Cleaning contractors disinfect the halls and rooms of hospitals, schools and stations at night, with few staff. They need an indoor disinfection robot that drives itself, fills halls with disinfectant mist and treats empty rooms with UV-C light from both sides.

Staff fill it, start it at a touch screen and change its lamps without tools. The sites stock 25 W T8 UV-C lamps, 437 mm long, with G13 caps. No mist may blow at the person at the screen. The lamps must go out when somebody comes near, and no controller fault may keep lamps lit or wheels driven. A leak must not reach electrical parts. The sites' floor docks touch two contacts from below, 44 mm apart and 68 mm above the floor.

The maker is a sheet-metal and machine shop. Its edge-rounding machine takes pieces up to 300 mm, and tooling money for the whole robot is €40,000.

| Target | Limit |
|---|---|
| Width, length, height | 600, 650, 1,800 mm at most |
| Turning on the spot | within an 800 mm circle |
| Dry mass | 80 kg at most |
| Disinfectant, water-based | 15 litres (15 kg) |
| Mist | 1.5 l/h or more, leaving at least 1.3 m up |
| UV-C lamp power | 80 W or more |
| Speed, level floor | 1 m/s, stopping short of stairs |
| Door sills | 5 mm, from standstill |
| Supply | 25.6 V, 460 W for 3 hours |
| Shove at the head, empty | 120 N from any side without tipping |
| Volume | 300 a year |
| Cost to make | €7,000 at most |

**Design reasoning**

## A tall robot on a small floor plan

The parts add up to about 93 kg, so I size on that and not on the 80 kg allowed. Full, the robot has 108 kg and weighs 1,060 N.

A 120 N shove at 1,580 mm gives 190 N·m. Against 912 N empty, the wheels must stand 190 / 912 = 0.21 m from the centre of mass on every side. That calls for a body about 500 mm square, with wheels near its edges and the battery low. This sum leaves out the body's nod under the shove, which asks for a larger base than the one modelled.

Three hours at 460 W take 1,380 Wh. A 25.6 V LiFePO4 battery of 60 Ah holds 1,536 Wh, which is too little once it has aged by more than a tenth. I take 68 Ah: its 1,741 Wh are still 1,393 when a fifth is gone.

| Question | Option | At the brief's limits | Result |
|---|---|---|---|
| Driven wheels | at the rear, 165 behind the middle | front corner 461 from the axle: 922 circle | fails 800 |
| | in the middle, castors at both ends | 664 circle | taken |
| Their mounting | rigid | a dip under the middle leaves them hanging | loses |
| | sprung, 12 down and 4 up | they follow the floor | taken |
| Lamps | on a mast under the mist head | 1,120 + 550 + 116 = 1,786 before any joint; glass stands exposed to knocks | loses |
| | sunk in both flanks | behind the cabinet's line, but for the rims of cages and holders | taken |
| Mist source | atomiser in the reservoir | depth falls from about 250 to nothing | loses |
| | separate box with an overflow | depth stays at 65 | taken |

## Keeping the driven wheels on the floor

Each wheel carrier slides on two 12 mm hardened posts, held at both ends. Four springs of 3.885 N/mm, shortened from 165 to 135, give 116.5 N each. With 82 N of wheel and carrier weight the drives press down with 4 × 116.5 + 82 = 548 N.

The tyre's middle stands 53 outside the posts. The ball bushes on each post are 42 apart, so each carries 274 × 53 / 42 / 2 = 173 N at rest. At peak drive, 141 N at the floor, 134 below their middle, adds 141 × 134 / 84 + 141 / 4 = 260 N lengthwise. Its offset of 53 also twists the carrier between its posts, 110 apart, which adds 141 × 53 / 110 / 2 = 34 N sideways: 332 N together, of a rated 410 N.

Gearless hub motors fit inside 170 mm tyres. Two at 5 N·m rated give 2 × 5 / 0.085 = 118 N. Rolling at an assumed 2 % takes 21 N and accelerating at 0.5 m/s² takes 54 N. At peak, 12 N·m each, they give 282 N.

The wheel load falls between the two 6003 bearings. The C45 axle is stressed most at its clamped flats: 274 N × 33 mm / 394 mm³ = 23 MPa.

Braking at 1.5 m/s² takes 108 × 1.5 = 162 N, which needs a friction of 0.30. The stop from 1 m/s is 1 / (2 × 1.5) = 0.33 m, plus 0.01 m for the sensor's delay. Two cliff sensors in the roof of the lidar slot see the floor 0.57 m ahead of the front castors. Reverse is held to 0.3 m/s, because the rear sensors sit low and see only 0.13 m.

## From 15 litres to fog at head height

The reservoir stands over the battery bay and is filled through the rear door. A pump lifts liquid to the mist box, and an overflow pipe returns the excess. Its return hose dips into the reservoir, so liquid shuts off the blower's air until the reservoir is nearly empty.

The blower pushes fog up a 75 mm riser to three nozzles at 1,543 mm: left, right and rear, none toward the screen. I estimate 55 m³/h. Through three 36 mm bores that is 55 / 3,600 / 0.00305 = 5 m/s.

A rear fan blows filtered air into the cabinet. It should give more than the blower takes, so that clean air leaves by the gaps. Both flows are still to be tested.

Liquid and fog touch mainly HDPE, PVC, PP, EPDM, silicone, 316 steel and the ABS nozzles. A drip tray under the reservoir, box, pump and hoses drains below the robot, and a leak sensor cuts the pump.

## Lamps that staff can change, and what puts them out

Each flank holds two lamps in wire cages before polished aluminium. The upper holder is sprung by 16 mm. Pushed up, it frees the 7 mm pins, and lamp and cage come out sideways.

The stop button and both safety edges feed the main contactor's coil in copper. Four person sensors at the body's corners hold the lamp enable through relays in series. The controller can only switch off, and a loose plug opens the chain.

Boards sit in front of an aluminium bulkhead, hoses behind it. Power leads rise through the deck at the right and most signal leads at the left. Clips under the deck keep leads off the tyres.

## What 300 a year allows

An injection mould for a cover half a metre wide would take most of the €40,000, so the large shells are vacuum formed. Only the nozzle, needed 900 times a year and small, gets one.

| Pieces | Material | Process | What it asks of the shape |
|---|---|---|---|
| Base plate, deck | S235, 4 mm | laser, tapping, milling | post seats sunk from one face |
| Cabinet, hatch, door | DC01, 1.2 mm | laser, folding, powder coat | over 300 mm, so edges are brushed by hand while flat |
| Skirts, lidar slot | DC01, 1.5 mm | the same | short flanges with bend reliefs |
| Carriers | 6061-T6 | milling | bush seats reamed right through |
| Hubs; axles | 6061-T6; C45 | turning, then milling | both axle bearing seats in one chucking |
| Reflectors | 1050-H14, 0.8 mm | laser, folding, polishing | one blank |
| Top cover, plinth, neck halves, head cap | ABS | vacuum forming | draft, trimmed edges |
| Reservoir, mist box | HDPE, 4 mm | rotational moulding | round corners, ports cut afterwards |
| Nozzles | ABS | injection moulding | draft along the jet |

Battery, motor parts, castors, lamps, holders, atomiser, blower, fan, pump, sensors, screen and computers are bought.

## Built upward, opened from outside

The base is built on a stand with its wheels hanging. Deck, tray, reservoir, frame and mist box follow, then the bulkhead with its boards. The cabinet is lowered over them. Cover, plinth and head go on with four screws.

Hatch, lamps, battery and skirts go on last, so they come off again without lifting the cabinet. With the rear skirt off, two plugs drawn and two screws out, the battery slides out backward.

## Verdicts

| Target | Verdict |
|---|---|
| Width, length, height | 515, 556, 1,622 mm as modelled; the larger base that the shove asks for must still be checked, above all against 600 mm of width |
| Turning circle | 664 mm as modelled; to be checked against 800 on the larger base |
| Dry mass 80 kg | missed: about 93 kg, 6 kg of it counterweights; at 80 kg the shove would ask 190 / 785 = 0.24 m of the wheels instead of 0.21, hence my question below |
| 15 litres | met: the reservoir holds about 16 |
| Mist 1.5 l/h | to be tested; the atomiser is rated 3 l/h |
| Mist height | met: 1.54 m, against 1.3 |
| No mist toward the screen | met: no nozzle faces forward |
| UV-C power | met: 4 × 25 = 100 W, against 80 |
| 1 m/s, stopping at stairs | met by calculation: 0.34 m needed, 0.57 m seen |
| 5 mm sill | met by calculation: the rear castors, with 265 N on the pair, need 188 N of the drives' peak 282 N |
| 460 W for 3 hours | met by calculation until a fifth of the battery's capacity is gone: that asks for 1,380 / 0.8 / 25.6 = 67.4 Ah, and it has 68 |
| 120 N shove | missed: 912 × 215 / 1,580 = 124 N ahead or back while upright, but about 111 N sideways and 110 N against a kerb; a nod of 3 degrees shifts the centre of mass outward by a twentieth of its height, so ahead and back fall below 120 N too. The wheels must stand at least 0.21 m plus that shift from it on every side, on a larger and heavier base |
| Lamps changed without tools | met: 2 × 7 = 14 mm of pins to free, 16 mm of travel; filling takes only the door's latch and a plug, starting only the power button and the touch screen |
| Lamps out near people, controller faults | missed for somebody who keeps still, whom the PIR sensors do not see, so a device that keeps the lamps off then must be added before release; the rest is to be tested, with each controller output stuck on |
| Leaks | to be tested: water let out at each hose joint must leave by the tray's drain and wet neither boards nor battery |
| Dock contacts | met: 44 apart, 68 up |
| €7,000, with €40,000 of tooling at 300 a year | not costed, so parts, labour and all moulds must be priced before release; served by folded sheet, formed shells and a single injection mould |

I accept two more limits, on curves and high sills, and name two weaknesses that must go. Strong springs leave less load on the castors, so the body nods by up to 3 degrees; a castor starts to lift at about 48 N of shove lengthwise and 30 N sideways. This stays open until the larger base stands the full shove with the nod counted in. Curves are therefore limited to 0.8 m/s². From standstill, a square sill above 8 mm stops it. The other weakness: there is no parking brake, so without power the robot rolls on a slope. Both drive wheels need spring-applied brakes with a hand release for pushing; their room in the hubs and their cost are still to be worked out.

The model that follows still has the narrow wheel stance, no brakes and no device that keeps the lamps off near somebody who keeps still. Stance, brakes, that device, the pricing and the tests still to be done hold up its release. Would you take a robot of 93 kg or somewhat more, since a lighter one is easier to push over?

design.py (build123d, millimetres) builds the pieces and their assembly, and ends with product, the parts list, where each made piece names the folder of its shop programs. Its other words: bodies: what moves as one, the first standing still; joins: how the copies of a body hold; joints: a tree, each at 0 in the pose drawn; stops: copies that meet at the end of a range; rolls: how it runs on the floor; springs: their two ends; cables: drawn only; order: each copy with the way it comes from, and how far; show: about six seconds of the product at work; along: threaded on before the wire is fixed; carries: the load of its use; yearly: how many are made in a year; spec: the ratings, loads, sizes and flows of such a product; drives: what moves each axis; tools: tool points with their payload; tolerances: datums, sizes and fits that matter, by piece. Part 1 of 5:

FILE: design.py
"""UV-C and mist disinfection robot. x forward, y to its left, z up; the origin lies on the floor between the drive wheels."""
import math
from functools import cache

from build123d import *


# Plan and levels
HALF, FRONT_CHAMFER, REAR_CHAMFER = 250, 100, 50
BASE_Z, PLATE_T = 78, 4
FLOOR_Z = BASE_Z + PLATE_T
DECK_Z = 315  # where the black base meets the white cabinet
RIM_Z, TOP_Z = 1080, 1120  # lower edge and top of the black cover
CABINET_TOP = 1085
PANEL_T, SKIRT_T, FRAME_T, BEND_R = 1.2, 1.5, 2, 2
LIP, LIP_HOLE = 20, 11  # inward flanges of skirts and panels
EDGE_BREAK, FINGER_D = 0.4, 10  # chamfer on the edges of bezels and base plate that a hand meets, and the least opening that takes a fingertip
CLEAR = {3: 3.4, 4: 4.5, 5: 5.5, 6: 6.6, 10: 11}  # ISO 273 clearance holes
CLINCH = {3: (4.2, 6.3, 1.5), 4: (5.4, 7.9, 2), 5: (6.4, 8.7, 2)}  # clinch nuts: hole, body, height

# Wheels and suspension
WHEEL_D, WHEEL_W, WHEEL_Y = 170, 50, 180  # WHEEL_Y: the tyre's inner face
AXLE_Z = WHEEL_D / 2
HUB_D, HUB_BORE, HUB_FACE, HUB_WALL, HUB_END = 134, 116, 6, 43, 48  # along the axle from the tyre's inner face
HUB_BOSS, HUB_PCD, HUB_SCREWS = 44, 125, 6
AXLE_D, AXLE_COLLAR, AXLE_FLATS, AXLE_BORE = 17, 22, 14, 8
STATOR_FROM, STATOR_TO, STATOR_D, STATOR_STOP = 16, 33, 105, (26, 2)  # the axle's shoulder stops the stator, and so sets the encoder's gap
MAGNET_FROM, MAGNET_TO, MAGNET_BORE, MAGNET_STOP = STATOR_FROM - 2, STATOR_TO + 2, 106, 110  # the magnet ring stops on a step of the hub's bore
BEARING_D, BEARING_W, BEARING_AT = 35, 10, (3, 33)  # 6003
BEARING_SEAT, END_FLOAT = BEARING_D - 0.02, 0.2  # N7; the float keeps the cover's screws from loading the bearings
SLIDING_SEAT = AXLE_D - 0.02  # the outer bearing floats on the fixed axle, so the hub slides on without a press
SEAT_BANDS = ([0, 0.013], [-0.014, 0.004])  # on the axle's seats as drawn: a light press in the inner bearing, 17 f7 in the outer
KEY_W, KEY_L, KEY_AT, KEY_FLOOR = 6, 14, 24, 7.5  # DIN 6885 A: middle along the axle, and floor from its axis
SEAL_D, SEAL_W, SEAL_AT = 30, 7, -5  # DIN 3760 lip seal
LEAD_AT, LEAD_SLOT, LEAD_FLOOR = 23, (12, 6), 2  # the slot in which the motor's cores turn out of the axle
LEAD_Y, LEAD_NOTCH = 108, 96  # where the motor lead comes down, and the y to which plate and tray are cut back from it
CARRIER_L, CARRIER_W, CARRIER_H, CARRIER_Y = 144, 40, 72, 152
SADDLE_L, SADDLE_Z, CAP_T, CAP_HOLES = 50, 79, 10, (34, 22)
POST_D, POST_X, POST_SEAT, SEAT_DEEP, SEAT_LEAD = 12, 55, 12.05, 2, 0.5  # hardened h6 shafts, sunk into chamfered seats of base plate and deck
POST_FLATS, FLATS_W, FLATS_DOWN = 10, 10, 32  # for a spanner
BUSH_D, BUSH_L, BUSH_SEAT = 21, 30, 21.03  # linear ball bushes, two on each post, set flush with retaining compound
DROOP, BUMP, BUFFER_D, BUFFER_T = 12, 4, 24, 4  # travel and its rubber stops; the bump is short, so that the wide track of the drive wheels catches a lean within 3 degrees
SPRING_D, SPRING_WIRE, SPRING_COILS, SPRING_FREE = 32, 3.5, 17, 165  # the drive wheels carry over half of the weight, and keep their grip at full droop
GUIDE_FLANGE, GUIDE_BORE, GUIDE_RECESS = (34, 6), 12.25, (20, 4)
CIRCLIP_T, CIRCLIP_GROOVE, CIRCLIP_FLOAT = 1, (11.5, 1.1), 0.5  # DIN 471 12 x 1: it holds guide and spring down until the deck presses the guide down off it by the float
CARRIER_Z = FLOOR_Z + BUFFER_T + DROOP
SPRING_Z, SPRING_TOP = CARRIER_Z + CARRIER_H, DECK_Z - PLATE_T - GUIDE_FLANGE[1]
SPRING_L, GUIDE_Z = SPRING_TOP - SPRING_Z, SPRING_Z + BUMP + BUFFER_T
CIRCLIP_Z = DECK_Z - PLATE_T - GUIDE_RECESS[1] + CIRCLIP_FLOAT
CASTOR_D = 54
CASTOR_TRAIL, STEM_D, STEM_L = 13, 10, 20  # with a short trail, a wheel that swings inward still stands near the base's end
CASTORS = [(225, -120), (225, 120), (-232, -140), (-232, 140)]  # the stems, in two rows equally far from the centre of mass
WEIGHT_W, WEIGHT_H, WEIGHT_STEM, WEIGHT_SCREWS = 50, 150, 5, [(-15, -15), (-15, 15)]  # a square bar over each front castor, and its holes from its middle
PILLAR_D, PILLAR_H, PILLARS = 20, DECK_Z - PLATE_T - FLOOR_Z, [(x, y) for x in (-150, 110) for y in (-205, 205)]

# Base
SEAM_REAR, SKIRT_GAP, SIDE_TAB = -188, 1, 18.5  # both skirts draw off level, the front one with its tabs past the tyres
SKIRT_TOP = DECK_Z - SKIRT_GAP
SLOT_X, SLOT_Z, SLOT_H = 128, 236, 40
LIDAR_X, LIDAR_D, LIDAR_Z, LIDAR_HOLES = 205, 70, 208, [(-8, -22), (-8, 22), (-24, 0)]
LIDAR_PILLARS, LIDAR_PILLAR_D, LIDAR_SEAT, SLOT_GAP = [(215, -53), (215, 53)], 16, 16.25, 1  # lidar and slot floor stand on the base plate, clear of the skirt
LIDAR_PILLAR_H = SLOT_Z - SKIRT_T - FRAME_T - FLOOR_Z + SEAT_DEEP
CLIFF_TILT, CLIFF_HOLE, CLIFF_EARS, CLIFF_H = 65, 14, 30, 14
CLIFF_FRONT, CLIFF_SPLAY = (222, 135), 12  # high in the lidar slot, they see the floor 570 beyond the castors; the stop from 1 m/s takes 350
CLIFF_REAR = (-190, 196)  # they see the floor 130 beyond the castors; the stop from 0.3 m/s, the limit in reverse, takes 50
BATTERY, BATTERY_X, BATTERY_STRAPS = (300, 176, 170), -55, (-150, 50)
BATTERY_LIP, BATTERY_EARS, BATTERY_SCREW_Y = (120, 25), (-219, 85), 99  # the tray's end lips, and its rear screws and front slots
BATTERY_SOCKET, BATTERY_SOCKET_X, PLUG_DEEP, PLUG_L = (26, 56, 22), -141, 16, 28  # its mouth looks backward
DOCK_X, DOCK_SOCKET_X, DOCK_HOLE = -215, -219, 14
STRAP_W, STRAP_T, STRAP_FOOT = 25, 3, 17
PAD, PAD_GAP = (STRAP_W, 30, 8), 6  # foam under each strap, squeezed by a quarter
SONAR_PITCH, SONAR_D, SONAR_EARS, SONAR_Z = 24, 16, 56, 185
EDGE_PROUD, FRONT_EDGE_Z, REAR_EDGE_Z, EDGE_H, REAR_EDGE_L = 20, 116, 102, 30, 380
CABLE_HOLE, CABLE_RISERS = 40, [(103, -100), (103, 100)]
AIR_WAY, AIR_WAY_X, DECK_RIM = (80, 220, 15), 185, 8  # rubber rims keep what is spilt on the deck out of the power bay

# Frame
UPRIGHT_W, UPRIGHT_DEEP, UPRIGHT_TAB, UPRIGHT_Y, UPRIGHT_X = 44, 24, 30, 160, (78, -182)
TAB_HOLE, FLANGE_HOLE, FOOT_PITCH = 19, 14, 18
SHELF_Z, SHELF_LIP, SHELF_HOLES, BOX_PLAY = 770, 40, (-16, -31), 3  # the mist box floats by this much, and the riser centres it
SHELF_Y = UPRIGHT_Y - UPRIGHT_W / 2
BULKHEAD_Z, BULKHEAD_H, BULKHEAD_T, BULKHEAD_SCREWS = 345, 555, 4, (455, 615, 785)  # the screws lie behind the hatch
CLIP_H, PERSON_LEAD_Z, STOP_LEAD_Z = 11, 925, 1062
CLIP_Y = SHELF_Y - CLIP_H
PERSON_LEAD_Y = CLIP_Y + 2  # to the outside of its clips, past the feed hose
DECK_CLIP_X, CLIFF_LANE, PLUS_LANE = (-150, -50, 50), 124, -105  # rows of clips under the deck keep the rear cliff leads and the battery's plus lead off tyres and springs
SONAR_CLIP_X, SONAR_CLIP_Y, SONAR_PORT = 35, 163, 12  # each lead of a flank sonar is clipped above the tyre
DECK_RUN, FLANK_RUN = DECK_Z - PLATE_T - CLIP_H, HALF - SKIRT_T - CLIP_H
TOP_DECK_X, BULKHEAD_PORT, BALLAST_AT = 125, (-88, 690, 25), (131, 617)

# Cabinet
BAY_X, BAY_Z, BEZEL, BAY, BEZEL_T = -28, 751, (240, 600), (192, 550), 2
BEZEL_R, BAY_R = 14, 2
SEAM_FRONT = 2 * BAY_X - SEAM_REAR
BAY_DEEP, BAY_BACK, MIRROR_T, MIRROR_R = 54, 144, 0.8, 1
BEZEL_STUDS = [(x, z) for x in (-108, 108) for z in (-255, 0, 255)] + [(x, z) for x in (-70, 70) for z in (-289, 289)]
FLANK_PITCH, FLANK_SCREW_H = 180, 6  # two screw heads above the lower edge of each flank
RAIL_L, RAIL_W, RAIL_PITCH = 200, 12, 120
LAMP_PITCH, LAMP_DEEP, LAMP_L, LAMP_D, HOLDER_L, HOLDER_HOLES = 82, 24, 437, 26, 50, 24  # T8 lamp, G13 caps
LAMP_PINS, HOLDER_TRAVEL = 7, 16  # with the upper holder pushed up, lamp and cage lift out to the side
CAGE_D, CAGE_WIRE, CAGE_L, CAGE_BAND = 48, 3, 463, (1, 5)
ROD_POINT, FUNNEL = 1, 1  # pointed rods and funnelled sockets find each other from 2 aside
HATCH_Z, HATCH_H, HATCH_WRAP, HATCH_R, HATCH_GAP = 437, 367, 99, 18, 1
HATCH_SCREW_AT, HATCH_SCREW_Z = 82, (456, 785)
HATCH_TAB_T, DOOR_RETURN = 3, 10
HATCH_SEAL, SEAL_LIP = (10, 8, 4), 0.6  # its reach outside and inside the opening, its thickness, and how far the hatch presses its lip
WINDOW, WINDOW_EARS = (80, 32), 104
CAMERA_POCKET, SONAR_POCKET, POCKET_TILT = (88, 52, 773), (48, 34, 617), 30  # width, height and upper edge of the V pockets, from which the two sensors look down
POCKET_LAND, POCKET_EAR = (21, 14), 16  # how far down its wall each sensor sits, and that wall's reach past the pocket
DOOR, DOOR_Z, DOOR_GAP, DOOR_DEEP, DOOR_OPEN = (326, 460), 572, 1.5, 24, 108
PIVOT_DEEP, PIVOT_Y, HINGE_T = 14, 143.5, 3
DOOR_PLAY = 1.5  # the door stands on its lower washer; this end play under the upper bracket takes up folding, welding and powder coat
LATCH_Y, LATCH_Z, LATCH_L, LATCH_W = -121, 602, 92, 24
GRILLE_Z, GRILLE_RINGS, GRILLE_SLOT, GRILLE_WEB, FAN_HOLES = 1003, ((43, 8), (30, 8), (17, 4)), 7, 8, 82.5  # rings: radius, slots
PERSON_Z, FRONT_PANEL_TOP, HEADER_WING = 902, (1075, 921), 8

# Cover, neck and head
SHELL_T, BOND = 3.1, 0.15  # wall of the formed shells, and the cement line at their trimmed edges
COVER_OVER, COVER_R, COVER_DRAFT = 6, 8, 3
HOOD_X, HOOD_LEAN, HOOD_KINK, HOOD_LOW = 150, 30, 128, 901
SURROUND, SURROUND_T, SCREEN_DOWN, GLASS, DISPLAY, SCREEN_HOLES = (296, 194), 5, 107, (231, 157), (218, 136), (266, 120)
SURROUND_R, SURROUND_EDGE, SURROUND_WINDOW, WINDOW_R = 12, 2, (GLASS[0] + 1, GLASS[1] + 1), 4
HOOD_WINDOW, SCREEN_PILOT, FITTING_HOLE, MIC_HOLE = (GLASS[0] + 3, GLASS[1] + 3), 2.2, 16.25, 3
SCREEN_GASKET = (GLASS[0] + 16, GLASS[1] + 16)
NECK_X, PLINTH, PLINTH_TOP, PLINTH_H, PLINTH_R = -80, 260, 244, 33, 35
FOOT_T, FOOT_BLEND, FOOT_SPIGOT, FOOT_POCKET = 9, 10, 10, 150
NECK_SCREWS, NECK_SINK = 190, (11, 6)  # four sunk screws with white heads free head, plinth and cover
FOOT_Z = TOP_Z + PLINTH_H
NECK_Z = FOOT_Z + FOOT_T + FOOT_BLEND
NECK_FLATS, NECK_CORNER, NECK_H = 182, 14, 334
HEAD_D, HEAD_H, HEAD_DRAFT, HEAD_CROWN, HEAD_EDGE = 314, 116, 3, 390, 16
HEAD_Z = NECK_Z + NECK_H
FLARE, FLARE_R = [(84, 0), (84, 40), (100, 274), (HEAD_D / 2, 324), (HEAD_D / 2, NECK_H)], (60, 14)  # radius, height
NOZZLE_Z, NOZZLE_ROOT, NOZZLE_TIP, NOZZLE_L, NOZZLE_BACK, NOZZLE_TILT, NOZZLE_WAYS = 1543, 83, 58, 44, 22, 25, (-90, 90, 180)
NOZZLE_WALL, NOZZLE_SPIGOT, SPIGOT_D, NOZZLE_HOLE = 2.5, 24, (45.6, 47.8), 47
BOSS_D, BOSS_H, COVER_RESTS = 20, PLINTH_H - SHELL_T, [(x, s * y) for x, y in ((-185, 190), (-119, 190), (105, 115)) for s in (-1, 1)]  # a pair bears a blow on the stop button
MICS = [(95, y) for y in (-54, -18, 18, 54)]

# Mist system
TANK, TANK_X, TANK_R, TANK_WALL, TANK_CHAMFER = (264, 250, 280), -63, 22, 4, 72  # 15 litres
FILLER_D, FILLER_L, FILLER_BORE, DRAIN_Z = 70, 58, 50, 45  # the neck leans 45 degrees toward the door
DRAIN_THREAD, DRAIN_BOSS, DRAIN_SEAT = (20, 1.5), (42, 5, 15), 1.5  # the welded boss: flange, its height, length of thread; and the coupling's sealing ring
TRAY, TRAY_R, TRAY_T, TRAY_H, TRAY_DRAFT = (TANK[0] + 14, TANK[1] + 14), 14, 2, 25, 7  # it lies under reservoir, mist box, pump and all hoses
REAR_BAY, FRONT_BAY, DRAIN_BAY = (25, 120), (29, 140), (42, 48)  # reach and width: under filler and drain coupling, under the bulkhead's edge, and round the drain
TRAY_DRAIN, TRAY_HOLE, DRAIN_LOW = (-130, -150), 16, BASE_Z - 6  # spills run straight down and out under the robot, beside the battery and behind the right wheel
LEAK_Z, LEAK_PROBE = 357, 1  # the leak sensor's probe ends this far over the tray's floor
TANK_Z, TANK_STRAP_X = DECK_Z + TRAY_T, -35
TRAY_STOP, TRAY_STOP_Y, TRAY_STOP_SCREWS = (22, 30, 20), (35, 87), [(13, -8), (13, 8)]  # front and rear
TANK_TOP = TANK_Z + TANK[2]
BOX, BOX_X, BOX_R, BOX_MOUTH, BOX_STRAP_X = (220, 224, 190), -40, 12, (160, 164), -22
GASKET_T, GASKET_GAP, LID_T, LIQUID_DEEP, MOUTH_R = 3, 2, 12, 65, 8  # rivet nuts' heads and washers stop the lid at a third of squeeze
TAPPING_PILOT, PILOT_DEEP, RIVET_NUT_D, WASHER = 2.6, 11, 6, (10, 5.3, 1)
LID_Z = SHELF_Z + BOX[2] + GASKET_GAP
LID_TOP = LID_Z + LID_T
LID_SCREWS = [(s * 91, y) for s in (-1, 1) for y in (-45, 45)] + [(x, s * 93) for s in (-1, 1) for x in (-45, 45)]
WELL, WELL_X, WELL_PLATE = (86, 132), -4, (128, 172)  # the opening in the box's floor, and the atomiser's plate that shuts it from below
WELL_SCREWS = [(s * 53, y) for s in (-1, 1) for y in (-38, 38)] + [(x, s * 76) for s in (-1, 1) for x in (-28, 28)]
WELL_Z = SHELF_Z - GASKET_GAP
WELL_PILOT, PILOT_H, PILOT_LEAD = tuple(size - 1 for size in WELL), 5, 1.5  # the plate's spigot finds the opening
ATOMISER_Z = WELL_Z + PILOT_H
RISER_D, RISER_WALL, RISER_SOCKET, RISER_L, RISER_HOLE = 75, 2.2, 6, 476, 80  # PVC pipe
PIPE_CHAMFER, SOCKET_RING_Z = 1, 28  # the riser plugs into a ring seal, 5 short of the socket's floor
BRANCH_D, BRANCH_WALL, BRANCH_L, BRANCH_HOLE = 40, 2, 174, 40.25
BRANCH_STOP, BRANCH_MOUTH = 32, 56  # the manifold's sockets, along the jets from where these meet
MANIFOLD_BORE, MANIFOLD_SHOULDER, MANIFOLD_SOCKET, MANIFOLD_SKIRT = 50, 12, 35, 90
SOCKET_END, NOZZLE_FILLET = 36, 0.8  # the first along the jet from the head's skin
OVERFLOW, OVERFLOW_D, OVERFLOW_HOLE, OVERFLOW_BORE, OVERFLOW_LOW = (-94, -60), 25, 32, 15, 735
RETURN_BORE, RETURN_LOW, RETURN_TOP = 19, 330, 759  # its lower end dips into the reservoir, and so shuts the blower's air off
LIQUID_Z = SHELF_Z + TANK_WALL + LIQUID_DEEP
HOSE_D, HOSE_BORE, HOSE_HOLE, SUCTION, FEED, PUMP_AT = 12, 8, 11, (-5, 85), (20, 62), (0, 650)
PUMP_PORTS, PUMP_PORT_Z, PUMP_NOSE = (15, -15), 24, 46
FEED_RISER = (UPRIGHT_X[0] - PUMP_PORT_Z, 121)
FLOAT_HOLE, TANK_FLOAT, BOX_FLOAT = OVERFLOW_HOLE, (0, -70), (-95, 62)
GLAND, BOX_DRAIN, PORT_THREAD = (10, -35), (-38, 0), (12, 1.5)
BAFFLE_X, BAFFLE_W, BAFFLE_DIP, ATOMISER_X, ATOMISER_HOLES = -38, 158, 9, 3, (40, 114)
BLOWER_X, BLOWER_W, BLOWER_PORT, SCROLL_Y, BLOWER_HOLES = 13, 33, (28, 50), -21, 120  # the scroll and its foot lie to the right of the port
ELBOW_D, ELBOW_BORE, ELBOW_SOCKET, ELBOW_DROP, ELBOW_REACH, FLAP_LEAN, FLAP_OPEN = 50, 46, 6, 34, 38, 10, 70  # the air inlet's non-return flap lies shut by its weight
BOARD, BOARD_HOLES, BOARD_HOLE, BOARD_T, STANDOFF_H = (200, 130), [(x, y) for x in (-95, 0, 95) for y in (-60, 60)], 3.2, 1.6, 8

UP, DOWN, AHEAD, BACK, LEFT, RIGHT = (0, 0, 1), (0, 0, -1), (1, 0, 0), (-1, 0, 0), (0, 1, 0), (0, -1, 0)
LOW = (Align.CENTER, Align.CENTER, Align.MIN)
SIDES = (-1, 1)  # right, left
CUT = Mode.SUBTRACT


def tan(degrees):
    return math.tan(math.radians(degrees))


def facing(point, way):
    """A place whose z points that way; on an upright face its y points up."""
    way = Vector(way).normalized()
    return Location(Plane(point, x_dir=AHEAD if abs(way.Z) > 0.99 else Vector(UP).cross(way), z_dir=way))


def grid(width, height):
    return sorted({(i * width / 2, j * height / 2) for i in SIDES for j in SIDES})


def spread(places, points, z=0, flip=False):
    """The same points on each of the places."""
    return [place * Pos(x, y, z) * Rot(180 * flip, 0, 0) for place in places for x, y in points]


def plan(grow=0):
    """The eight corners of the body, from the rear end of the right flank forward and round."""
    h, front, rear = HALF + grow, *(c + grow * (2 - math.sqrt(2)) for c in (FRONT_CHAMFER, REAR_CHAMFER))
    return [(rear - h, -h), (h - front, -h), (h, front - h), (h, h - front), (h - front, h), (rear - h, h), (-h, h - rear), (-h, rear - h)]


def on_chamfer(side, along, z):
    """A place on a front chamfer, measured from its edge with the front face."""
    run = along / math.sqrt(2)
    return facing((HALF - run, side * (HALF - FRONT_CHAMFER + run), z), (1, side, 0))


def pocket_wall(pocket, down=0):
    """A place on the leaning wall of a pocket in the hatch, so far down from where it meets the hatch's back."""
    return facing((HALF - PANEL_T, 0, pocket[2]), (1, 0, -tan(POCKET_TILT))) * Pos(0, -down, 0)


# Places of what the walls carry; z points out of the wall
CHAMFER_L = FRONT_CHAMFER * math.sqrt(2)
WHEELS = [facing((0, s * WHEEL_Y, AXLE_Z), (0, s, 0)) for s in SIDES]
CARRIERS = [Pos(0, s * CARRIER_Y, CARRIER_Z) for s in SIDES]
POST_POINTS = [(x, s * CARRIER_Y) for s in SIDES for x in (-POST_X, POST_X)]
POSTS = [Pos(x, y, FLOOR_Z) for x, y in POST_POINTS]
WEIGHTS = [Pos(x - WEIGHT_STEM, y, FLOOR_Z) for x, y in CASTORS[:2]]
REAR_CLIFFS = [Pos(CLIFF_REAR[0], s * CLIFF_REAR[1], FLOOR_Z) * Rot(0, 0, 180) for s in SIDES]
FRONT_CLIFFS = [Pos(CLIFF_FRONT[0], s * CLIFF_FRONT[1], SLOT_Z + SLOT_H + SKIRT_T) * Rot(0, 0, s * CLIFF_SPLAY) for s in SIDES]
BAYS = [Pos(BAY_X, s * HALF, BAY_Z) * Rot(0, 0, 90 + 90 * s) for s in SIDES]
UPRIGHTS = [Pos(x, s * UPRIGHT_Y, DECK_Z) * Rot(0, 0, turn) for x, turn in zip(UPRIGHT_X, (0, 180)) for s in SIDES]
BASE_SONARS = [*(facing((0, s * HALF, SONAR_Z), (0, s, 0)) for s in SIDES), *(on_chamfer(s, CHAMFER_L / 2, 295) for s in SIDES), facing((-HALF, 0, SONAR_Z), BACK)]
HATCH_SONARS = [*(on_chamfer(s, 41, 754) for s in SIDES), pocket_wall(SONAR_POCKET, POCKET_LAND[1])]
HATCH_SCREWS = [on_chamfer(s, HATCH_SCREW_AT, z) for s in SIDES for z in HATCH_SCREW_Z]
HATCH_TABS = [p * Pos(0, 0, -PANEL_T) * Rot(0, 0, 180 * (p.position.Y < 0)) for p in HATCH_SCREWS]
DEPTH_CAMERA, CAMERA = pocket_wall(CAMERA_POCKET, POCKET_LAND[0]), facing((HALF, 0, 404), AHEAD)
PERSON_SENSORS = [*(on_chamfer(s, CHAMFER_L / 2, PERSON_Z) for s in SIDES), *(facing((REAR_CHAMFER / 2 - HALF, s * (HALF - REAR_CHAMFER / 2), PERSON_Z), (-1, s, 0)) for s in SIDES)]
CHARGE_SOCKET, POWER_BUTTON = facing((-HALF, 160, SONAR_Z), BACK), facing((-HALF, 105, SONAR_Z), BACK)
FRONT_EDGE_SCREWS = [facing((HALF, y, FRONT_EDGE_Z), AHEAD) for y in (-120, -60, 60, 120)]
REAR_EDGE_SCREWS = [facing((-HALF, y, REAR_EDGE_Z), BACK) for y in (-165, -40, 40, 165)]
FRONT_SKIRT_SCREWS = [*((x, s * (HALF - LIP_HOLE)) for x in (-140, 110) for s in SIDES), *((HALF - LIP_HOLE, s * 65) for s in SIDES)]
REAR_CORNERS = [facing((REAR_CHAMFER / 2 - HALF, s * (HALF - REAR_CHAMFER / 2), 0), (-1, s, 0)) for s in SIDES]
REAR_SKIRT_SCREWS = [*((LIP_HOLE - HALF, s * 65) for s in SIDES), *(tuple((p * Pos(0, 0, -LIP_HOLE)).position)[:2] for p in REAR_CORNERS)]
SKIRT_SCREWS = FRONT_SKIRT_SCREWS + REAR_SKIRT_SCREWS
SIDE_SCREW_X, FRONT_SCREW_Y, REAR_SCREW_Y = 135, 110, 180  # cabinet screws from the middle of a panel
CABINET_SCREWS = [(k * (HALF - LIP_HOLE), s * y) for k, y in zip(SIDES, (REAR_SCREW_Y, FRONT_SCREW_Y)) for s in SIDES]
REAR_SCREWS, FRONT_SCREWS = CABINET_SCREWS[:2], CABINET_SCREWS[2:]  # driven from under the deck, and through the hatch opening
TOP_SCREWS = [(BAY_X + k * SIDE_SCREW_X, s * (HALF - LIP_HOLE)) for k in SIDES for s in SIDES] + REAR_SCREWS
RAILS = [Pos(BAY_X, s * (HALF - PANEL_T - RAIL_W / 2), DECK_Z) for s in SIDES]
FLANK_SCREWS = spread([facing((BAY_X, s * HALF, DECK_Z + FLANK_SCREW_H), (0, s, 0)) for s in SIDES], grid(FLANK_PITCH, 0))
DOOR_AT = facing((-HALF, 0, DOOR_Z), AHEAD)
LATCH = facing((-HALF, LATCH_Y, LATCH_Z), BACK)
GRILLE = facing((-HALF, 0, GRILLE_Z), BACK)
COVER_AT = Pos(0, 0, TOP_Z)
HOOD = facing((HOOD_X, 0, TOP_Z), (1, 0, tan(HOOD_LEAN)))
SCREEN = HOOD * Pos(0, -SCREEN_DOWN, 0)
STOP_BUTTON, BEACON = Pos(-152, -190, TOP_Z), Pos(-152, 190, TOP_Z)
BOX_AT, LID_AT, TANK_AT = Pos(BOX_X, 0, SHELF_Z), Pos(BOX_X, 0, LID_Z), Pos(TANK_X, 0, TANK_Z)
WELL_AT = Pos(WELL_X, 0, WELL_Z)
BULKHEAD = facing((UPRIGHT_X[0], 0, 0), AHEAD)

# Bought units that are screwed to a plate: places, hole pitches, screw, thickness of their feet
BASE_UNITS = {
    "Motor driver": ([Pos(152, 0, FLOOR_Z)], (60, 142), 4, 3),
    "Contactor": ([Pos(140, -112, FLOOR_Z)], (56, 0), 4, 3),
    "Main fuse": ([Pos(140, -168, FLOOR_Z)], (62, 0), 4, 3),
    "Loudspeaker": ([Pos(-120, 146, FLOOR_Z)], (53, 53), 3, 3),
    "Dock contacts": ([facing((DOCK_X, 0, BASE_Z), DOWN)], (0, 90), 4, 4),
    "Cliff sensor": (REAR_CLIFFS, (0, CLIFF_EARS), 3, 3),
}
BULKHEAD_UNITS = {
    "Ballast": ([BULKHEAD * Pos(s * BALLAST_AT[0], BALLAST_AT[1], BULKHEAD_T) * Rot(0, 0, 90) for s in SIDES], (126, 0), 4, 3),
    "Main computer": ([BULKHEAD * Pos(-68, 760, BULKHEAD_T + STANDOFF_H)], (110, 90), 3, 3),
    "Navigation computer": ([BULKHEAD * Pos(68, 760, BULKHEAD_T)], (116, 80), 3, 3),
    "Logic converter": ([BULKHEAD * Pos(68, 490, BULKHEAD_T)], (96, 0), 4, 3),
    "Mist converter": ([BULKHEAD * Pos(-68, 490, BULKHEAD_T)], (96, 0), 4, 3),
    "Fuse block": ([BULKHEAD * Pos(y, 400, BULKHEAD_T) for y in (-50, 50)], (78, 0), 4, 3),
    "Pump": ([facing((UPRIGHT_X[0], *PUMP_AT), BACK)], (0, 64), 4, 3),
    "Leak sensor": ([BULKHEAD * Pos(0, LEAK_Z, BULKHEAD_T)], (40, 0), 4, 3),
}
UNITS = BASE_UNITS | BULKHEAD_UNITS
BOARD_AT = BULKHEAD * Pos(0, 605, BULKHEAD_T)
LIDAR_AT, BATTERY_AT = Pos(LIDAR_X, 0, LIDAR_Z), Pos(BATTERY_X, 0, FLOOR_Z + SKIRT_T)
BATTERY_MOUTH = facing((BATTERY_SOCKET_X, 0, BATTERY[2] + BATTERY_SOCKET[2] / 2), BACK)  # on the battery
TRAY_AT = Pos(TANK_X, 0, DECK_Z + TRAY_H) * Rot(180, 0, 0)
TRAY_STOPS = [Pos(TANK_X, 0, DECK_Z) * Rot(0, 0, turn) * Pos(TRAY[0] / 2 + bay, s * y, 0) for turn, bay, y in zip((0, 180), (FRONT_BAY[0], 0), TRAY_STOP_Y) for s in SIDES]
ELBOW_AT = Pos(BLOWER_X, 0, LID_Z)
FLAP_SEAT = facing((0, -ELBOW_REACH, -ELBOW_DROP), (0, -1, tan(FLAP_LEAN)))  # on the elbow
FLAP_PIVOT = FLAP_SEAT * Pos(0, ELBOW_D / 2 + 3, 1.5)
DRAIN = TANK_AT * facing((-TANK[0] / 2, 0, DRAIN_Z), BACK)
FILLER_ROOT = facing(((TANK_CHAMFER - TANK[0]) / 2, 0, TANK[2] - TANK_CHAMFER / 2), (-1, 0, 1))  # on the reservoir
FILLER = TANK_AT * FILLER_ROOT * Pos(0, 0, FILLER_L)


def strap_screws(x, width):
    return [(x, s * (width / 2 + STRAP_T + STRAP_FOOT - 8)) for s in SIDES]


BATTERY_STRAP_W, TANK_STRAP_W, BOX_STRAP_W = BATTERY[1] + 2, TRAY[1] + 1, BOX[1] + 2 * BOX_PLAY + 2
BATTERY_STUDS = [p for x in BATTERY_STRAPS for p in strap_screws(x, BATTERY_STRAP_W)]
BATTERY_SCREWS, BATTERY_KEEPERS = ([(x, s * BATTERY_SCREW_Y) for s in SIDES] for x in BATTERY_EARS)
TANK_SCREWS, BOX_SCREWS = strap_screws(TANK_STRAP_X, TANK_STRAP_W), strap_screws(BOX_STRAP_X, BOX_STRAP_W)


# Features that several pieces share; each works on the part that is being built
def holes(places, d, datum=Location(), deep=6):
    """Holes at places of the product, in a piece that stands at datum."""
    with Locations(*[datum.inverse() * (p if isinstance(p, Location) else Pos(*p, datum.position.Z)) for p in places]):
        Cylinder(d / 2, 2 * deep, mode=CUT)


def window(place, width, height, radius, deep=6, mode=CUT):
    with BuildSketch(Plane(place)) as outline:
        RectangleRounded(width, height, radius)
    extrude(outline.sketch, deep, both=True, mode=mode)


def prism(points, plane, amount, mode=Mode.ADD, both=False):
    with BuildSketch(plane) as outline:
        Polygon(*points, align=None)
    extrude(outline.sketch, amount, dir=plane.z_dir, both=both, mode=mode)


def turned(*points, mode=Mode.ADD):
    """A body of revolution about z through (radius, height) points."""
    with BuildSketch(Plane.XZ) as profile:
        Polygon(*points, align=None)
    revolve(profile.sketch, Axis.Z, mode=mode)


def disc(d, low, high, at=((0, 0),), mode=Mode.ADD):
    with Locations(*[(x, y, low) for x, y in at]):
        Cylinder(d / 2, high - low, align=LOW, mode=mode)


def block(width, height, low, high, at=((0, 0),), radius=0, mode=Mode.ADD):
    with BuildSketch(Plane.XY.offset(low)) as outline:
        with Locations(*at):
            RectangleRounded(width, height, radius) if radius else Rectangle(width, height)
    extrude(outline.sketch, high - low, mode=mode)


def hexagon(flats, low, high, mode=Mode.ADD):
    with BuildSketch(Plane.XY.offset(low)) as outline:
        RegularPolygon(flats / 2, 6, major_radius=False)
    extrude(outline.sketch, high - low, mode=mode)


def beside(points, gap):
    """The line that runs at gap to the left of the points."""
    points = [Vector(p) for p in points]
    normals = [Vector(UP).cross((b - a).normalized()) for a, b in zip(points, points[1:])]
    return [p + (m + n) * (gap / (1 + m.dot(n))) for p, m, n in zip(points, [normals[0], *normals], [*normals, normals[-1]])]


def folded(points, t, plane, amount, r=BEND_R, both=False, mode=Mode.ADD):
    """A strip of sheet to the left of the points, bent at each of them with the inside radius r."""
    near, far = beside(points, 0), beside(points, t)
    with BuildSketch(plane) as section:
        Polygon(*near, *far[::-1], align=None)
        for k in range(1, len(near) - 1):
            turns_left = (near[k] - near[k - 1]).cross(near[k + 1] - near[k]).Z > 0
            inside, outside = (far[k], near[k]) if turns_left else (near[k], far[k])
            fillet(section.vertices().sort_by_distance(inside)[0], r)
            fillet(section.vertices().sort_by_distance(outside)[0], r + t)
    return extrude(section.sketch, amount, dir=plane.z_dir, both=both, mode=mode)


def flange(middle, wall, out, width, t, length=LIP, r=BEND_R, relief=2, back=0):
    """A square flange on a wall's edge, with its bend reliefs. middle lies on the outside corner; the wall runs from there along wall, the flange along out. back: a return lip."""
    plane, root = Plane(middle, x_dir=out, z_dir=Vector(out).cross(Vector(wall))), r + t + t / 2
    if relief:
        prism([(-1, -1), (t + 1, -1), (t + 1, root), (-1, root)], plane, width / 2 + relief, CUT, both=True)
    folded([(0, root + 1), (0, 0), (length, 0), *[(length, back)] * bool(back)], t, plane, width / 2, r, both=True)


def seats(d, points, face, way):
    """Flat seats with a lead-in, sunk along z from the face that way."""
    with Locations(*[facing((x, y, face), way) for x, y in points]):
        Cylinder(d / 2, SEAT_DEEP, align=LOW, mode=CUT)
        Cone(d / 2 + SEAT_LEAD, d / 2, SEAT_LEAD, align=LOW, mode=CUT)


def sonar_holes(places, datum):
    holes(spread(places, grid(SONAR_PITCH, 0)), SONAR_D, datum)
    holes(spread(places, grid(SONAR_EARS, 0)), 3, datum)  # flush clinch studs


def unit_screws(names):
    return [p for places, pitch, _, foot in (UNITS[n] for n in names) for p in spread(places, grid(*pitch), foot)]


def unit_holes(units, datum):
    for name, (_, _, screw, _) in units.items():
        holes(unit_screws([name]), screw, datum, 16)  # tapped


# Base
def base_plate_blank():
    """The plate with its outline and through holes."""
    datum = Pos(0, 0, BASE_Z)
    with BuildPart() as plate:
        with BuildSketch() as outline:
            Polygon(*plan(), align=None)
            fillet(outline.vertices(), BEND_R + SKIRT_T)
            with GridLocations(0, 2 * HALF, 1, 2):  # room for wheel, saddle and motor lead
                RectangleRounded(WHEEL_D + 14, 2 * (HALF - WHEEL_Y + 6), 6, mode=CUT)
                RectangleRounded(SADDLE_L + 6, 2 * (HALF - LEAD_NOTCH), 6, mode=CUT)
            with Locations(tuple(UNITS["Loudspeaker"][0][0].position)[:2]):  # sound slots
                with GridLocations(0, 10, 1, 4):
                    SlotOverall(40, 5, mode=CUT)
        extrude(amount=PLATE_T)
        holes(CASTORS, CLEAR[STEM_D], datum)
        holes([*POST_POINTS, *PILLARS, *LIDAR_PILLARS, *spread(WEIGHTS, WEIGHT_SCREWS)], CLEAR[6], datum)
        holes(SKIRT_SCREWS, CLEAR[4], datum)
        holes([*BATTERY_SCREWS, *BATTERY_KEEPERS], 4, datum)  # tapped
        holes([(DOCK_SOCKET_X, 0)], DOCK_HOLE, datum)
        holes(REAR_CLIFFS, CLIFF_HOLE, datum)
        holes([TRAY_DRAIN], HOSE_HOLE, datum)
        unit_holes(BASE_UNITS, datum)
    return plate.part


def openings(face):
    """The slots and ports of a face, without its screw holes."""
    return [wire for wire in face.inner_wires() if wire.length > math.pi * FINGER_D]


def make_base_plate():
    with BuildPart() as plate:
        add(base_plate_blank())
        under, top = plate.faces().filter_by(Plane.XY).sort_by(Axis.Z)
        chamfer([edge for wire in (top.outer_wire(), under.outer_wire(), *openings(under)) for edge in wire.edges()], EDGE_BREAK)
        seats(POST_SEAT, POST_POINTS, PLATE_T, DOWN)
        seats(LIDAR_SEAT, LIDAR_PILLARS, PLATE_T, DOWN)
    return plate.part


def make_deck():
    datum = Pos(0, 0, DECK_Z - PLATE_T)
    with BuildPart() as deck:
        with BuildSketch() as outline:
            Polygon(*plan(-SKIRT_T - 0.4), align=None)
            fillet(outline.vertices(), 4)
            with Locations((AIR_WAY_X, 0)):  # air ways, none of them under what holds liquid; those at the flanks lie over the wheels' openings
                RectangleRounded(*AIR_WAY, mode=CUT)
            with Locations((BAY_X, -200), (BAY_X, 200)):
                RectangleRounded(200, 50, 15, mode=CUT)
        extrude(amount=PLATE_T)
        holes(CABLE_RISERS, CABLE_HOLE, datum)
        holes([*PILLARS, *POST_POINTS], CLEAR[6], datum)
        seats(POST_SEAT, POST_POINTS, 0, UP)
        holes([TRAY_DRAIN], TRAY_HOLE + 8, datum)
        holes(REAR_SCREWS, CLEAR[4], datum)
        holes([*spread(UPRIGHTS, [(TAB_HOLE, s * FOOT_PITCH / 2) for s in SIDES]), *spread(TRAY_STOPS, TRAY_STOP_SCREWS), *spread(RAILS, grid(RAIL_PITCH, 0)), *FRONT_SCREWS, *TANK_SCREWS], 4, datum)  # tapped
    return deck.part


def make_front_skirt():
    datum, corners = Pos(0, 0, FLOOR_Z), plan()
    with BuildPart() as skirt:
        folded([(SEAM_REAR + SKIRT_GAP, -HALF), *corners[1:5], (SEAM_REAR + SKIRT_GAP, HALF)], SKIRT_T, Plane.XY, SKIRT_TOP - FLOOR_Z)
        block(2 * (HALF - SLOT_X + 1), 3 * HALF, SLOT_Z - FLOOR_Z, DECK_Z, [(HALF + 1, 0)], mode=CUT)  # lidar slot and brow
        for x, y in FRONT_SKIRT_SCREWS[:4]:
            flange((x, math.copysign(HALF, y), 0), UP, (0, math.copysign(1, -y), 0), 30, SKIRT_T, SIDE_TAB)
        for _, y in FRONT_SKIRT_SCREWS[4:]:
            flange((HALF, y, 0), UP, BACK, 40, SKIRT_T)
        holes(FRONT_SKIRT_SCREWS, CLINCH[4][0], datum)
        sonar_holes(BASE_SONARS[:2], datum)
        holes(FRONT_EDGE_SCREWS, CLEAR[4], datum)
        holes([facing((HALF, 90, FRONT_EDGE_Z), AHEAD)], 8, datum)  # safety edge lead
    return skirt.part


def make_skirt_brow():
    """The band above the lidar slot; its butt welds are ground flush."""
    with BuildPart() as brow:
        folded([(SLOT_X, -HALF), *plan()[1:5], (SLOT_X, HALF)], SKIRT_T, Plane.XY, SKIRT_TOP - SLOT_Z - SLOT_H)
        sonar_holes(BASE_SONARS[2:4], Pos(0, 0, SLOT_Z + SLOT_H))
    return brow.part


def rear_line():
    corners = plan()
    return [(SEAM_REAR, HALF), *corners[5:], corners[0], (SEAM_REAR, -HALF)]


def make_rear_skirt():
    datum = Pos(0, 0, FLOOR_Z)
    with BuildPart() as skirt:
        folded(rear_line(), SKIRT_T, Plane.XY, SKIRT_TOP - FLOOR_Z)
        flange((-HALF, 0, 0), UP, AHEAD, 170, SKIRT_T)
        for corner in map(Plane, REAR_CORNERS):
            flange(corner.origin, UP, -corner.z_dir, 20, SKIRT_T)
        holes(REAR_SKIRT_SCREWS, CLINCH[4][0], datum)
        sonar_holes(BASE_SONARS[4:], datum)
        holes([CHARGE_SOCKET], 20.2, datum)
        holes([POWER_BUTTON], 19.2, datum)
        holes(REAR_EDGE_SCREWS, CLEAR[4], datum)
        holes([facing((-HALF, 125, REAR_EDGE_Z), BACK)], 8, datum)  # safety edge lead
    return skirt.part

def make_slot_floor():
    """Floor and back wall of the lidar slot; the skirt draws off round it."""
    with BuildPart() as floor:
        folded([(HALF, 0), (SLOT_X, 0), (SLOT_X, SLOT_H - SLOT_GAP)], SKIRT_T, Plane.XZ, HALF, both=True)
        prism(plan(-SKIRT_T - SLOT_GAP), Plane.XY, 2 * SLOT_H, Mode.INTERSECT, both=True)
        disc(LIDAR_D + 4, -5, 5, [(LIDAR_X, 0)], CUT)
        disc(CLEAR[6], -5, 5, LIDAR_PILLARS, CUT)
    return floor.part


def make_slot_ceiling():
    datum = Pos(0, 0, SLOT_Z + SLOT_H)
    with BuildPart() as ceiling:
        prism(plan(-SKIRT_T - 0.2), Plane.XY, SKIRT_T)
        split(bisect_by=Plane.YZ.offset(SLOT_X - 5))
        holes(FRONT_CLIFFS, CLIFF_HOLE, datum)
        holes(spread(FRONT_CLIFFS, grid(0, CLIFF_EARS)), 3, datum)  # flush clinch studs
    return ceiling.part


def make_lidar_bracket():
    """A cradle between the two pillars."""
    side, top, foot = LIDAR_D / 2 + 5, SLOT_Z - SKIRT_T - FRAME_T - LIDAR_Z, LIDAR_PILLARS[1][1] + 12
    with BuildPart() as bracket:
        folded([(-foot, top), (-side, top), (-side, -FRAME_T), (side, -FRAME_T), (side, top), (foot, top)], FRAME_T, Plane.YZ.offset(-3), 29, both=True)
        disc(CLEAR[6], top - 1, top + 5, [(x - LIDAR_X, y) for x, y in LIDAR_PILLARS], CUT)
        disc(CLEAR[3], -5, 1, LIDAR_HOLES, CUT)
    return bracket.part


def make_battery_tray():
    """Its front slots slide under two shoulder screws. With the rear skirt off, both plugs drawn and two screws out, it slides out backward with the battery."""
    datum, end, half = Pos(BATTERY_X, 0, 0), BATTERY[0] / 2 + BEND_R + SKIRT_T, BATTERY_STRAP_W / 2 + STRAP_T + STRAP_FOOT
    ear, keeper = BATTERY_EARS[0] - 9 - BATTERY_X, BATTERY_EARS[1] - BATTERY_X
    with BuildPart() as tray:
        with BuildSketch():
            Polygon((ear, -half), (end, -half), (end, half), (ear, half), align=None)
            with Locations((ear, 0)):
                Rectangle(2 * (-end - ear), BATTERY_LIP[0] + 4, mode=CUT)
            with Locations((-BATTERY_X, -half), (-BATTERY_X, half)):  # room for the motor leads
                RectangleRounded(SADDLE_L, 2 * (half - LEAD_NOTCH), 6, mode=CUT)
            with Locations(*[(keeper, y) for _, y in BATTERY_KEEPERS]):
                Circle(3, mode=CUT)
                Polygon((0, -3), (6, -3), (end - keeper, -6), (end - keeper, 6), (6, 3), (0, 3), align=None, mode=CUT)
        extrude(amount=SKIRT_T)
        for s in SIDES:
            flange((s * end, 0, 0), (-s, 0, 0), UP, BATTERY_LIP[0], SKIRT_T, BATTERY_LIP[1])
        holes(BATTERY_SCREWS, CLEAR[4], datum)
        holes(BATTERY_STUDS, 4, datum)  # flush clinch studs
    return tray.part


def strap(width, height):
    """A hat-shaped strap that is screwed down over a box, on two foam pads."""
    side, foot = width / 2, width / 2 + STRAP_T + STRAP_FOOT
    with BuildPart() as hat:
        folded([(-foot, 0), (-side, 0), (-side, height), (side, height), (side, 0), (foot, 0)], STRAP_T, Plane.YZ, STRAP_W / 2, STRAP_T, both=True)
        disc(CLEAR[4], -1, STRAP_T + 1, strap_screws(0, width), CUT)
    return hat.part


BATTERY_STRAP, TANK_STRAP, BOX_STRAP = (BATTERY_STRAP_W, BATTERY[2] + PAD_GAP), (TANK_STRAP_W, TANK_TOP - DECK_Z + PAD_GAP), (BOX_STRAP_W, LID_TOP - SHELF_Z + PAD_GAP)
PAD_PITCH = {"Battery strap": 136, "Tank strap": 176, "Box strap": 170}


@cache
def make_battery_strap():
    return strap(*BATTERY_STRAP)


def make_tank_strap():
    return strap(*TANK_STRAP)


def make_box_strap():
    return strap(*BOX_STRAP)


@cache
def make_strap_pad():
    """Closed-cell EPDM foam, drawn at its free thickness; it is laid with its adhesive side up, and stays on the strap."""
    with BuildPart() as pad:
        block(*PAD[:2], 0, PAD[2])
    return pad.part


BAR_CHAMFER, BAR_THREAD, BAR_HOLE = 0.5, 16, 20


def tapped_bar(d, length):
    """A bar with a chamfer and an M6 thread at each end."""
    with BuildPart() as bar:
        disc(d, 0, length)
        chamfer(bar.edges().filter_by(GeomType.CIRCLE), BAR_CHAMFER)
        for end, way in ((0, 1), (length, -1)):
            turned(*((r, end + way * z) for r, z in [(0, 0), (3, 0), (3, BAR_THREAD), (2.5, BAR_THREAD), (2.5, BAR_HOLE), (0, BAR_HOLE + 1.5)]), mode=CUT)
    return bar.part


@cache
def make_pillar():
    return tapped_bar(PILLAR_D, PILLAR_H)


@cache
def make_lidar_pillar():
    return tapped_bar(LIDAR_PILLAR_D, LIDAR_PILLAR_H)


WEIGHT_HOLES = [([(WEIGHT_STEM, 0)], STEM_D, 8.5, STEM_L, STEM_L + 5), (WEIGHT_SCREWS, 6, 5, BAR_THREAD, BAR_HOLE)]  # places, thread, tap drill, and the depth of each


@cache
def make_counterweight():
    """It balances battery, reservoir and head, which lie behind the axle, and takes a front castor's stem."""
    with BuildPart() as weight:
        block(WEIGHT_W, WEIGHT_W, 0, WEIGHT_H)
        for points, thread, core, thread_l, core_l in WEIGHT_HOLES:
            disc(thread, 0, thread_l, points, CUT)  # tapped
            disc(core, 0, core_l, points, CUT)
    return weight.part


# Suspension
POST_L, POST_GROOVE = PILLAR_H + 2 * SEAT_DEEP, CIRCLIP_Z - FLOOR_Z + SEAT_DEEP


@cache
def make_guide_post():
    """Held at both ends against the wheel's overhang; the flats lie above the bushes' travel."""
    with BuildPart() as post:
        add(tapped_bar(POST_D, POST_L))
        block(POST_D, 2, POST_L - FLATS_DOWN - FLATS_W / 2, POST_L - FLATS_DOWN + FLATS_W / 2, grid(0, POST_FLATS + 2), mode=CUT)
        root, top = CIRCLIP_GROOVE[0] / 2, POST_GROOVE + CIRCLIP_GROOVE[1]
        turned((root, POST_GROOVE), (POST_D, POST_GROOVE), (POST_D, top), (root, top), mode=CUT)
    return post.part


def guide_outline():
    """From the nose to the flange."""
    r, rim, top = BUFFER_D / 2, GUIDE_FLANGE[0] / 2, SPRING_TOP - GUIDE_Z
    return [(r - 1, 0), (r, 1), (r, top), (rim, top), (rim, top + GUIDE_FLANGE[1])]


@cache
def make_spring_guide():
    """It seats the spring under the deck and keeps it straight; its nose backs the upper buffer, and the post's circlip lies in its recess."""
    top = guide_outline()[-1][1]
    with BuildPart() as guide:
        turned((GUIDE_BORE / 2, 0), *guide_outline(), (GUIDE_BORE / 2, top))
        disc(GUIDE_RECESS[0], top - GUIDE_RECESS[1], top, mode=CUT)
    return guide.part


@cache
def make_spring():
    with BuildPart() as spring:
        disc(SPRING_D, 0, SPRING_L)
        disc(SPRING_D - 2 * SPRING_WIRE, 0, SPRING_L, mode=CUT)
    return spring.part


SADDLE_SLOT, SADDLE_SEAT, CAP_THREAD, BUSH_LEAD = AXLE_D + 0.1, AXLE_Z + AXLE_FLATS / 2, 14, 0.4


@cache
def make_carrier():
    saddle, seat = SADDLE_Z - CARRIER_Z, SADDLE_SEAT - CARRIER_Z
    with BuildPart() as carrier:
        block(CARRIER_L, CARRIER_W, 0, CARRIER_H)
        block(SADDLE_L, CARRIER_W, saddle, 0)
        block(SADDLE_SLOT, CARRIER_W, saddle, seat, mode=CUT)  # the axle stands 1 proud, so that the cap squeezes it
        disc(BUSH_SEAT, 0, CARRIER_H, grid(2 * POST_X, 0), CUT)  # reamed through, so that both bushes stand in line
        chamfer(carrier.edges().filter_by(GeomType.CIRCLE), BUSH_LEAD)
        disc(5, saddle, saddle + CAP_THREAD, grid(*CAP_HOLES), CUT)  # tapped
        disc(4.2, saddle, saddle + CAP_THREAD + 3, grid(*CAP_HOLES), CUT)
    return carrier.part


@cache
def make_axle_cap():
    with BuildPart() as cap:
        block(SADDLE_L, CARRIER_W, -CAP_T, 0, radius=4)
        disc(CLEAR[5], -CAP_T, 0, grid(*CAP_HOLES), CUT)
    return cap.part


# Hub motor; z runs outward from the tyre's inner face
AXLE_FROM, AXLE_FLATS_TO = CARRIER_Y - CARRIER_W / 2 - WHEEL_Y, CARRIER_Y + CARRIER_W / 2 - WHEEL_Y
AXLE_TO, AXLE_BORE_TO = BEARING_AT[1] + BEARING_W, LEAD_AT + LEAD_SLOT[0] / 2
HUB_THREAD, HUB_RELIEF = 10, 1.5
KEY_SEAT = facing((0, -KEY_FLOOR, KEY_AT), RIGHT) * Rot(0, 0, 90)


def hub_holes():
    return [(HUB_PCD / 2 * math.cos(k * math.tau / HUB_SCREWS), HUB_PCD / 2 * math.sin(k * math.tau / HUB_SCREWS)) for k in range(HUB_SCREWS)]


def axle_outline():
    """From the outer end to the clamped end. The inner bearing locates the wheel: its seat is a light press, drawn at its nominal size."""
    r, collar, inner, outer = AXLE_D / 2, AXLE_COLLAR / 2, BEARING_AT[0] + BEARING_W, BEARING_AT[1] - END_FLOAT
    tip, stop, foot = SLIDING_SEAT / 2, STATOR_STOP[0] / 2, STATOR_FROM - STATOR_STOP[1]
    return [(tip - 0.6, AXLE_TO), (tip, AXLE_TO - 0.6), (tip, outer), (collar - 0.5, outer), (collar, outer - 0.5), (collar, STATOR_FROM), (stop, STATOR_FROM),
            (stop, foot + 0.5), (stop - 0.5, foot), (collar, foot), (collar, inner + 0.5), (collar - 0.5, inner), (r, inner), (r, AXLE_FROM + 1), (r - 1, AXLE_FROM)]


@cache
def make_axle():
    with BuildPart() as axle:
        turned((0, AXLE_TO), *axle_outline(), (0, AXLE_FROM))
        block(2 * AXLE_D, 4, AXLE_FROM, AXLE_FLATS_TO, grid(0, AXLE_FLATS + 4), mode=CUT)  # flats that take the motor's torque
        turned((0, AXLE_FROM), (AXLE_BORE / 2, AXLE_FROM), (AXLE_BORE / 2, AXLE_BORE_TO), (0, AXLE_BORE_TO + 0.3 * AXLE_BORE), mode=CUT)  # the lead's way
        with BuildSketch(Plane(facing((0, LEAD_FLOOR, LEAD_AT), LEFT))):
            SlotOverall(*LEAD_SLOT, rotation=90)
        extrude(amount=AXLE_COLLAR, mode=CUT)
        with BuildSketch(Plane(KEY_SEAT)):
            SlotOverall(KEY_L, KEY_W)
        extrude(amount=KEY_W, mode=CUT)
    return axle.part


@cache
def make_hub():
    r, bore, boss, seat, mouth = HUB_D / 2, HUB_BORE / 2, HUB_BOSS / 2, BEARING_SEAT / 2, BEARING_AT[1]
    with BuildPart() as hub:
        turned((0, HUB_END), (r - 1, HUB_END), (r, HUB_END - 1), (r, HUB_FACE), (bore + 0.5, HUB_FACE), (bore, HUB_FACE + 0.5), (bore, MAGNET_TO), (MAGNET_STOP / 2, MAGNET_TO), (MAGNET_STOP / 2, HUB_WALL),
               (boss, HUB_WALL), (boss, mouth), (seat + 0.5, mouth), (seat, mouth + 0.5), (seat, AXLE_TO), (SEAL_D / 2, AXLE_TO), (SEAL_D / 2, AXLE_TO + HUB_RELIEF), (0, AXLE_TO + HUB_RELIEF))
        disc(4, HUB_FACE, HUB_FACE + HUB_THREAD, hub_holes(), CUT)  # tapped
        disc(3.3, HUB_FACE, HUB_FACE + HUB_THREAD + 3, hub_holes(), CUT)
    return hub.part


COVER_FACE, COVER_SPIGOT, COVER_PILOT = 1, 2, HUB_BORE - 0.06  # the hub cover's outer face, and the length and size of its pilot


@cache
def make_hub_cover():
    r, pilot, boss, seat, seal, mouth = HUB_D / 2, COVER_PILOT / 2, HUB_BOSS / 2, BEARING_SEAT / 2, SEAL_D / 2, BEARING_AT[0] + BEARING_W
    with BuildPart() as cover:
        turned((seal, SEAL_AT + 0.5), (seal + 0.5, SEAL_AT), (boss, SEAL_AT), (boss, COVER_FACE), (r, COVER_FACE), (r, HUB_FACE), (pilot, HUB_FACE), (pilot, HUB_FACE + COVER_SPIGOT - 0.5),
               (pilot - 0.5, HUB_FACE + COVER_SPIGOT), (boss, HUB_FACE + COVER_SPIGOT), (boss, mouth), (seat + 0.5, mouth), (seat, mouth - 0.5), (seat, BEARING_AT[0]), (seal, BEARING_AT[0]))
        disc(CLEAR[4], COVER_FACE, HUB_FACE, hub_holes(), CUT)
    return cover.part


# Frame
@cache
def make_upright():
    """A channel that opens toward -x, with a foot and a head tab toward +x."""
    half, height = UPRIGHT_W / 2, CABINET_TOP - DECK_Z
    with BuildPart() as upright:
        folded([(-UPRIGHT_DEEP, -half), (0, -half), (0, half), (-UPRIGHT_DEEP, half)], FRAME_T, Plane.XY.offset(10), height - 20)
        for end, way in ((0, UP), (height, DOWN)):
            with Locations((-FRAME_T / 2, 0, end + way[2] * 8)):
                Box(FRAME_T, UPRIGHT_W - 10, 6)
            flange((-FRAME_T, 0, end), way, AHEAD, UPRIGHT_W - 10, FRAME_T, UPRIGHT_TAB + FRAME_T, relief=0)
        disc(CLEAR[4], -1, 5, [(TAB_HOLE, s * FOOT_PITCH / 2) for s in SIDES], CUT)
        disc(CLINCH[5][0], height - 5, height + 1, [(TAB_HOLE, 0)], CUT)
        holes([facing((-FLANGE_HOLE, 0, SHELF_Z + z - DECK_Z), LEFT) for z in SHELF_HOLES], CLINCH[4][0], deep=UPRIGHT_W)
        holes([facing((0, 0, z - DECK_Z), AHEAD) for z in BULKHEAD_SCREWS], CLINCH[4][0])
    return upright.part


SHELF_SCREWS = [facing((x, s * (SHELF_Y - FRAME_T), SHELF_Z + z), (0, -s, 0)) for x in (UPRIGHT_X[0] - FLANGE_HOLE, UPRIGHT_X[1] + FLANGE_HOLE) for s in SIDES for z in SHELF_HOLES]


def make_shelf():
    datum = Pos(0, 0, SHELF_Z)
    with BuildPart() as shelf:
        folded([(SHELF_Y, -SHELF_LIP), (SHELF_Y, 0), (-SHELF_Y, 0), (-SHELF_Y, -SHELF_LIP)], FRAME_T, Plane.YZ.offset(UPRIGHT_X[1] + 2), UPRIGHT_X[0] - UPRIGHT_X[1] - 4)
        holes(SHELF_SCREWS, CLEAR[4], datum)
        holes(BOX_SCREWS, CLINCH[4][0], datum)
        holes([FEED_RISER], TRAY_HOLE, datum)
        with BuildSketch():  # the atomiser comes out downward; the bay clears the overflow's seal
            with Locations((WELL_X, 0)):
                RectangleRounded(*(size + 2 * BOX_PLAY for size in WELL_PLATE), LID_R + BOX_PLAY)
            SlotCenterPoint((OVERFLOW[0] + 20, OVERFLOW[1]), OVERFLOW, OVERFLOW_HOLE + 6 + 2 * BOX_PLAY)
        extrude(amount=-FRAME_T, mode=CUT)
    return shelf.part


def make_bulkhead():
    with BuildPart() as bulkhead:
        block(2 * UPRIGHT_Y + 24, BULKHEAD_H, 0, BULKHEAD_T, [(0, BULKHEAD_Z + BULKHEAD_H / 2)], radius=6)
        disc(CLEAR[4], 0, BULKHEAD_T, [(s * UPRIGHT_Y, z) for s in SIDES for z in BULKHEAD_SCREWS], CUT)
        unit_holes(BULKHEAD_UNITS, BULKHEAD)
        holes(spread([BOARD_AT], BOARD_HOLES), 3, BULKHEAD)  # tapped
        disc(BULKHEAD_PORT[2], 0, BULKHEAD_T, [BULKHEAD_PORT[:2]], CUT)  # leads of pump, atomiser and the tank's level switch
    return bulkhead.part


def make_top_deck():
    datum, corners = Pos(0, 0, CABINET_TOP), plan(-3)
    with BuildPart() as deck:
        with BuildSketch() as outline:
            Polygon(corners[0], (TOP_DECK_X, corners[1][1]), (TOP_DECK_X, corners[4][1]), *corners[5:], align=None)
            fillet(outline.vertices(), 4)
            with Locations((70, 0)):
                RectangleRounded(80, 130, 15, mode=CUT)
            with Locations((-40, -175), (-40, 175)):
                RectangleRounded(110, 70, 15, mode=CUT)
        extrude(amount=FRAME_T)
        holes([(NECK_X, 0)], RISER_HOLE, datum)
        holes([tuple(p.position)[:2] for p in (STOP_BUTTON, BEACON)], 44, datum)
        holes([(NECK_X + x, y) for x, y in grid(NECK_SCREWS, NECK_SCREWS)], CLINCH[5][0], datum)
        holes(spread(UPRIGHTS, [(TAB_HOLE, 0)], CABINET_TOP - DECK_Z), CLEAR[5], datum)
        holes(TOP_SCREWS, CLEAR[4], datum)
    return deck.part


# Cabinet
def hatch_outline(gap, datum, mode, deep=4):
    """The hatch as it wraps the front and both chamfers, cut square to each of the three."""
    z, height = HATCH_Z + HATCH_H / 2, HATCH_H - 2 * gap
    with BuildPart(mode=Mode.PRIVATE) as cutter:
        window(datum.inverse() * facing((HALF, 0, z), AHEAD), 2 * (HALF - FRONT_CHAMFER) + 2 * HATCH_R, height, 1, deep, Mode.ADD)
        for side in SIDES:
            window(datum.inverse() * on_chamfer(side, HATCH_WRAP / 2 - HATCH_R, z), HATCH_WRAP + 2 * HATCH_R - 2 * gap, height, HATCH_R - gap, deep, Mode.ADD)
    add(cutter.part, mode=mode)


def front_line():
    return [(SEAM_FRONT, -HALF), *plan()[1:5], (SEAM_FRONT, HALF)]
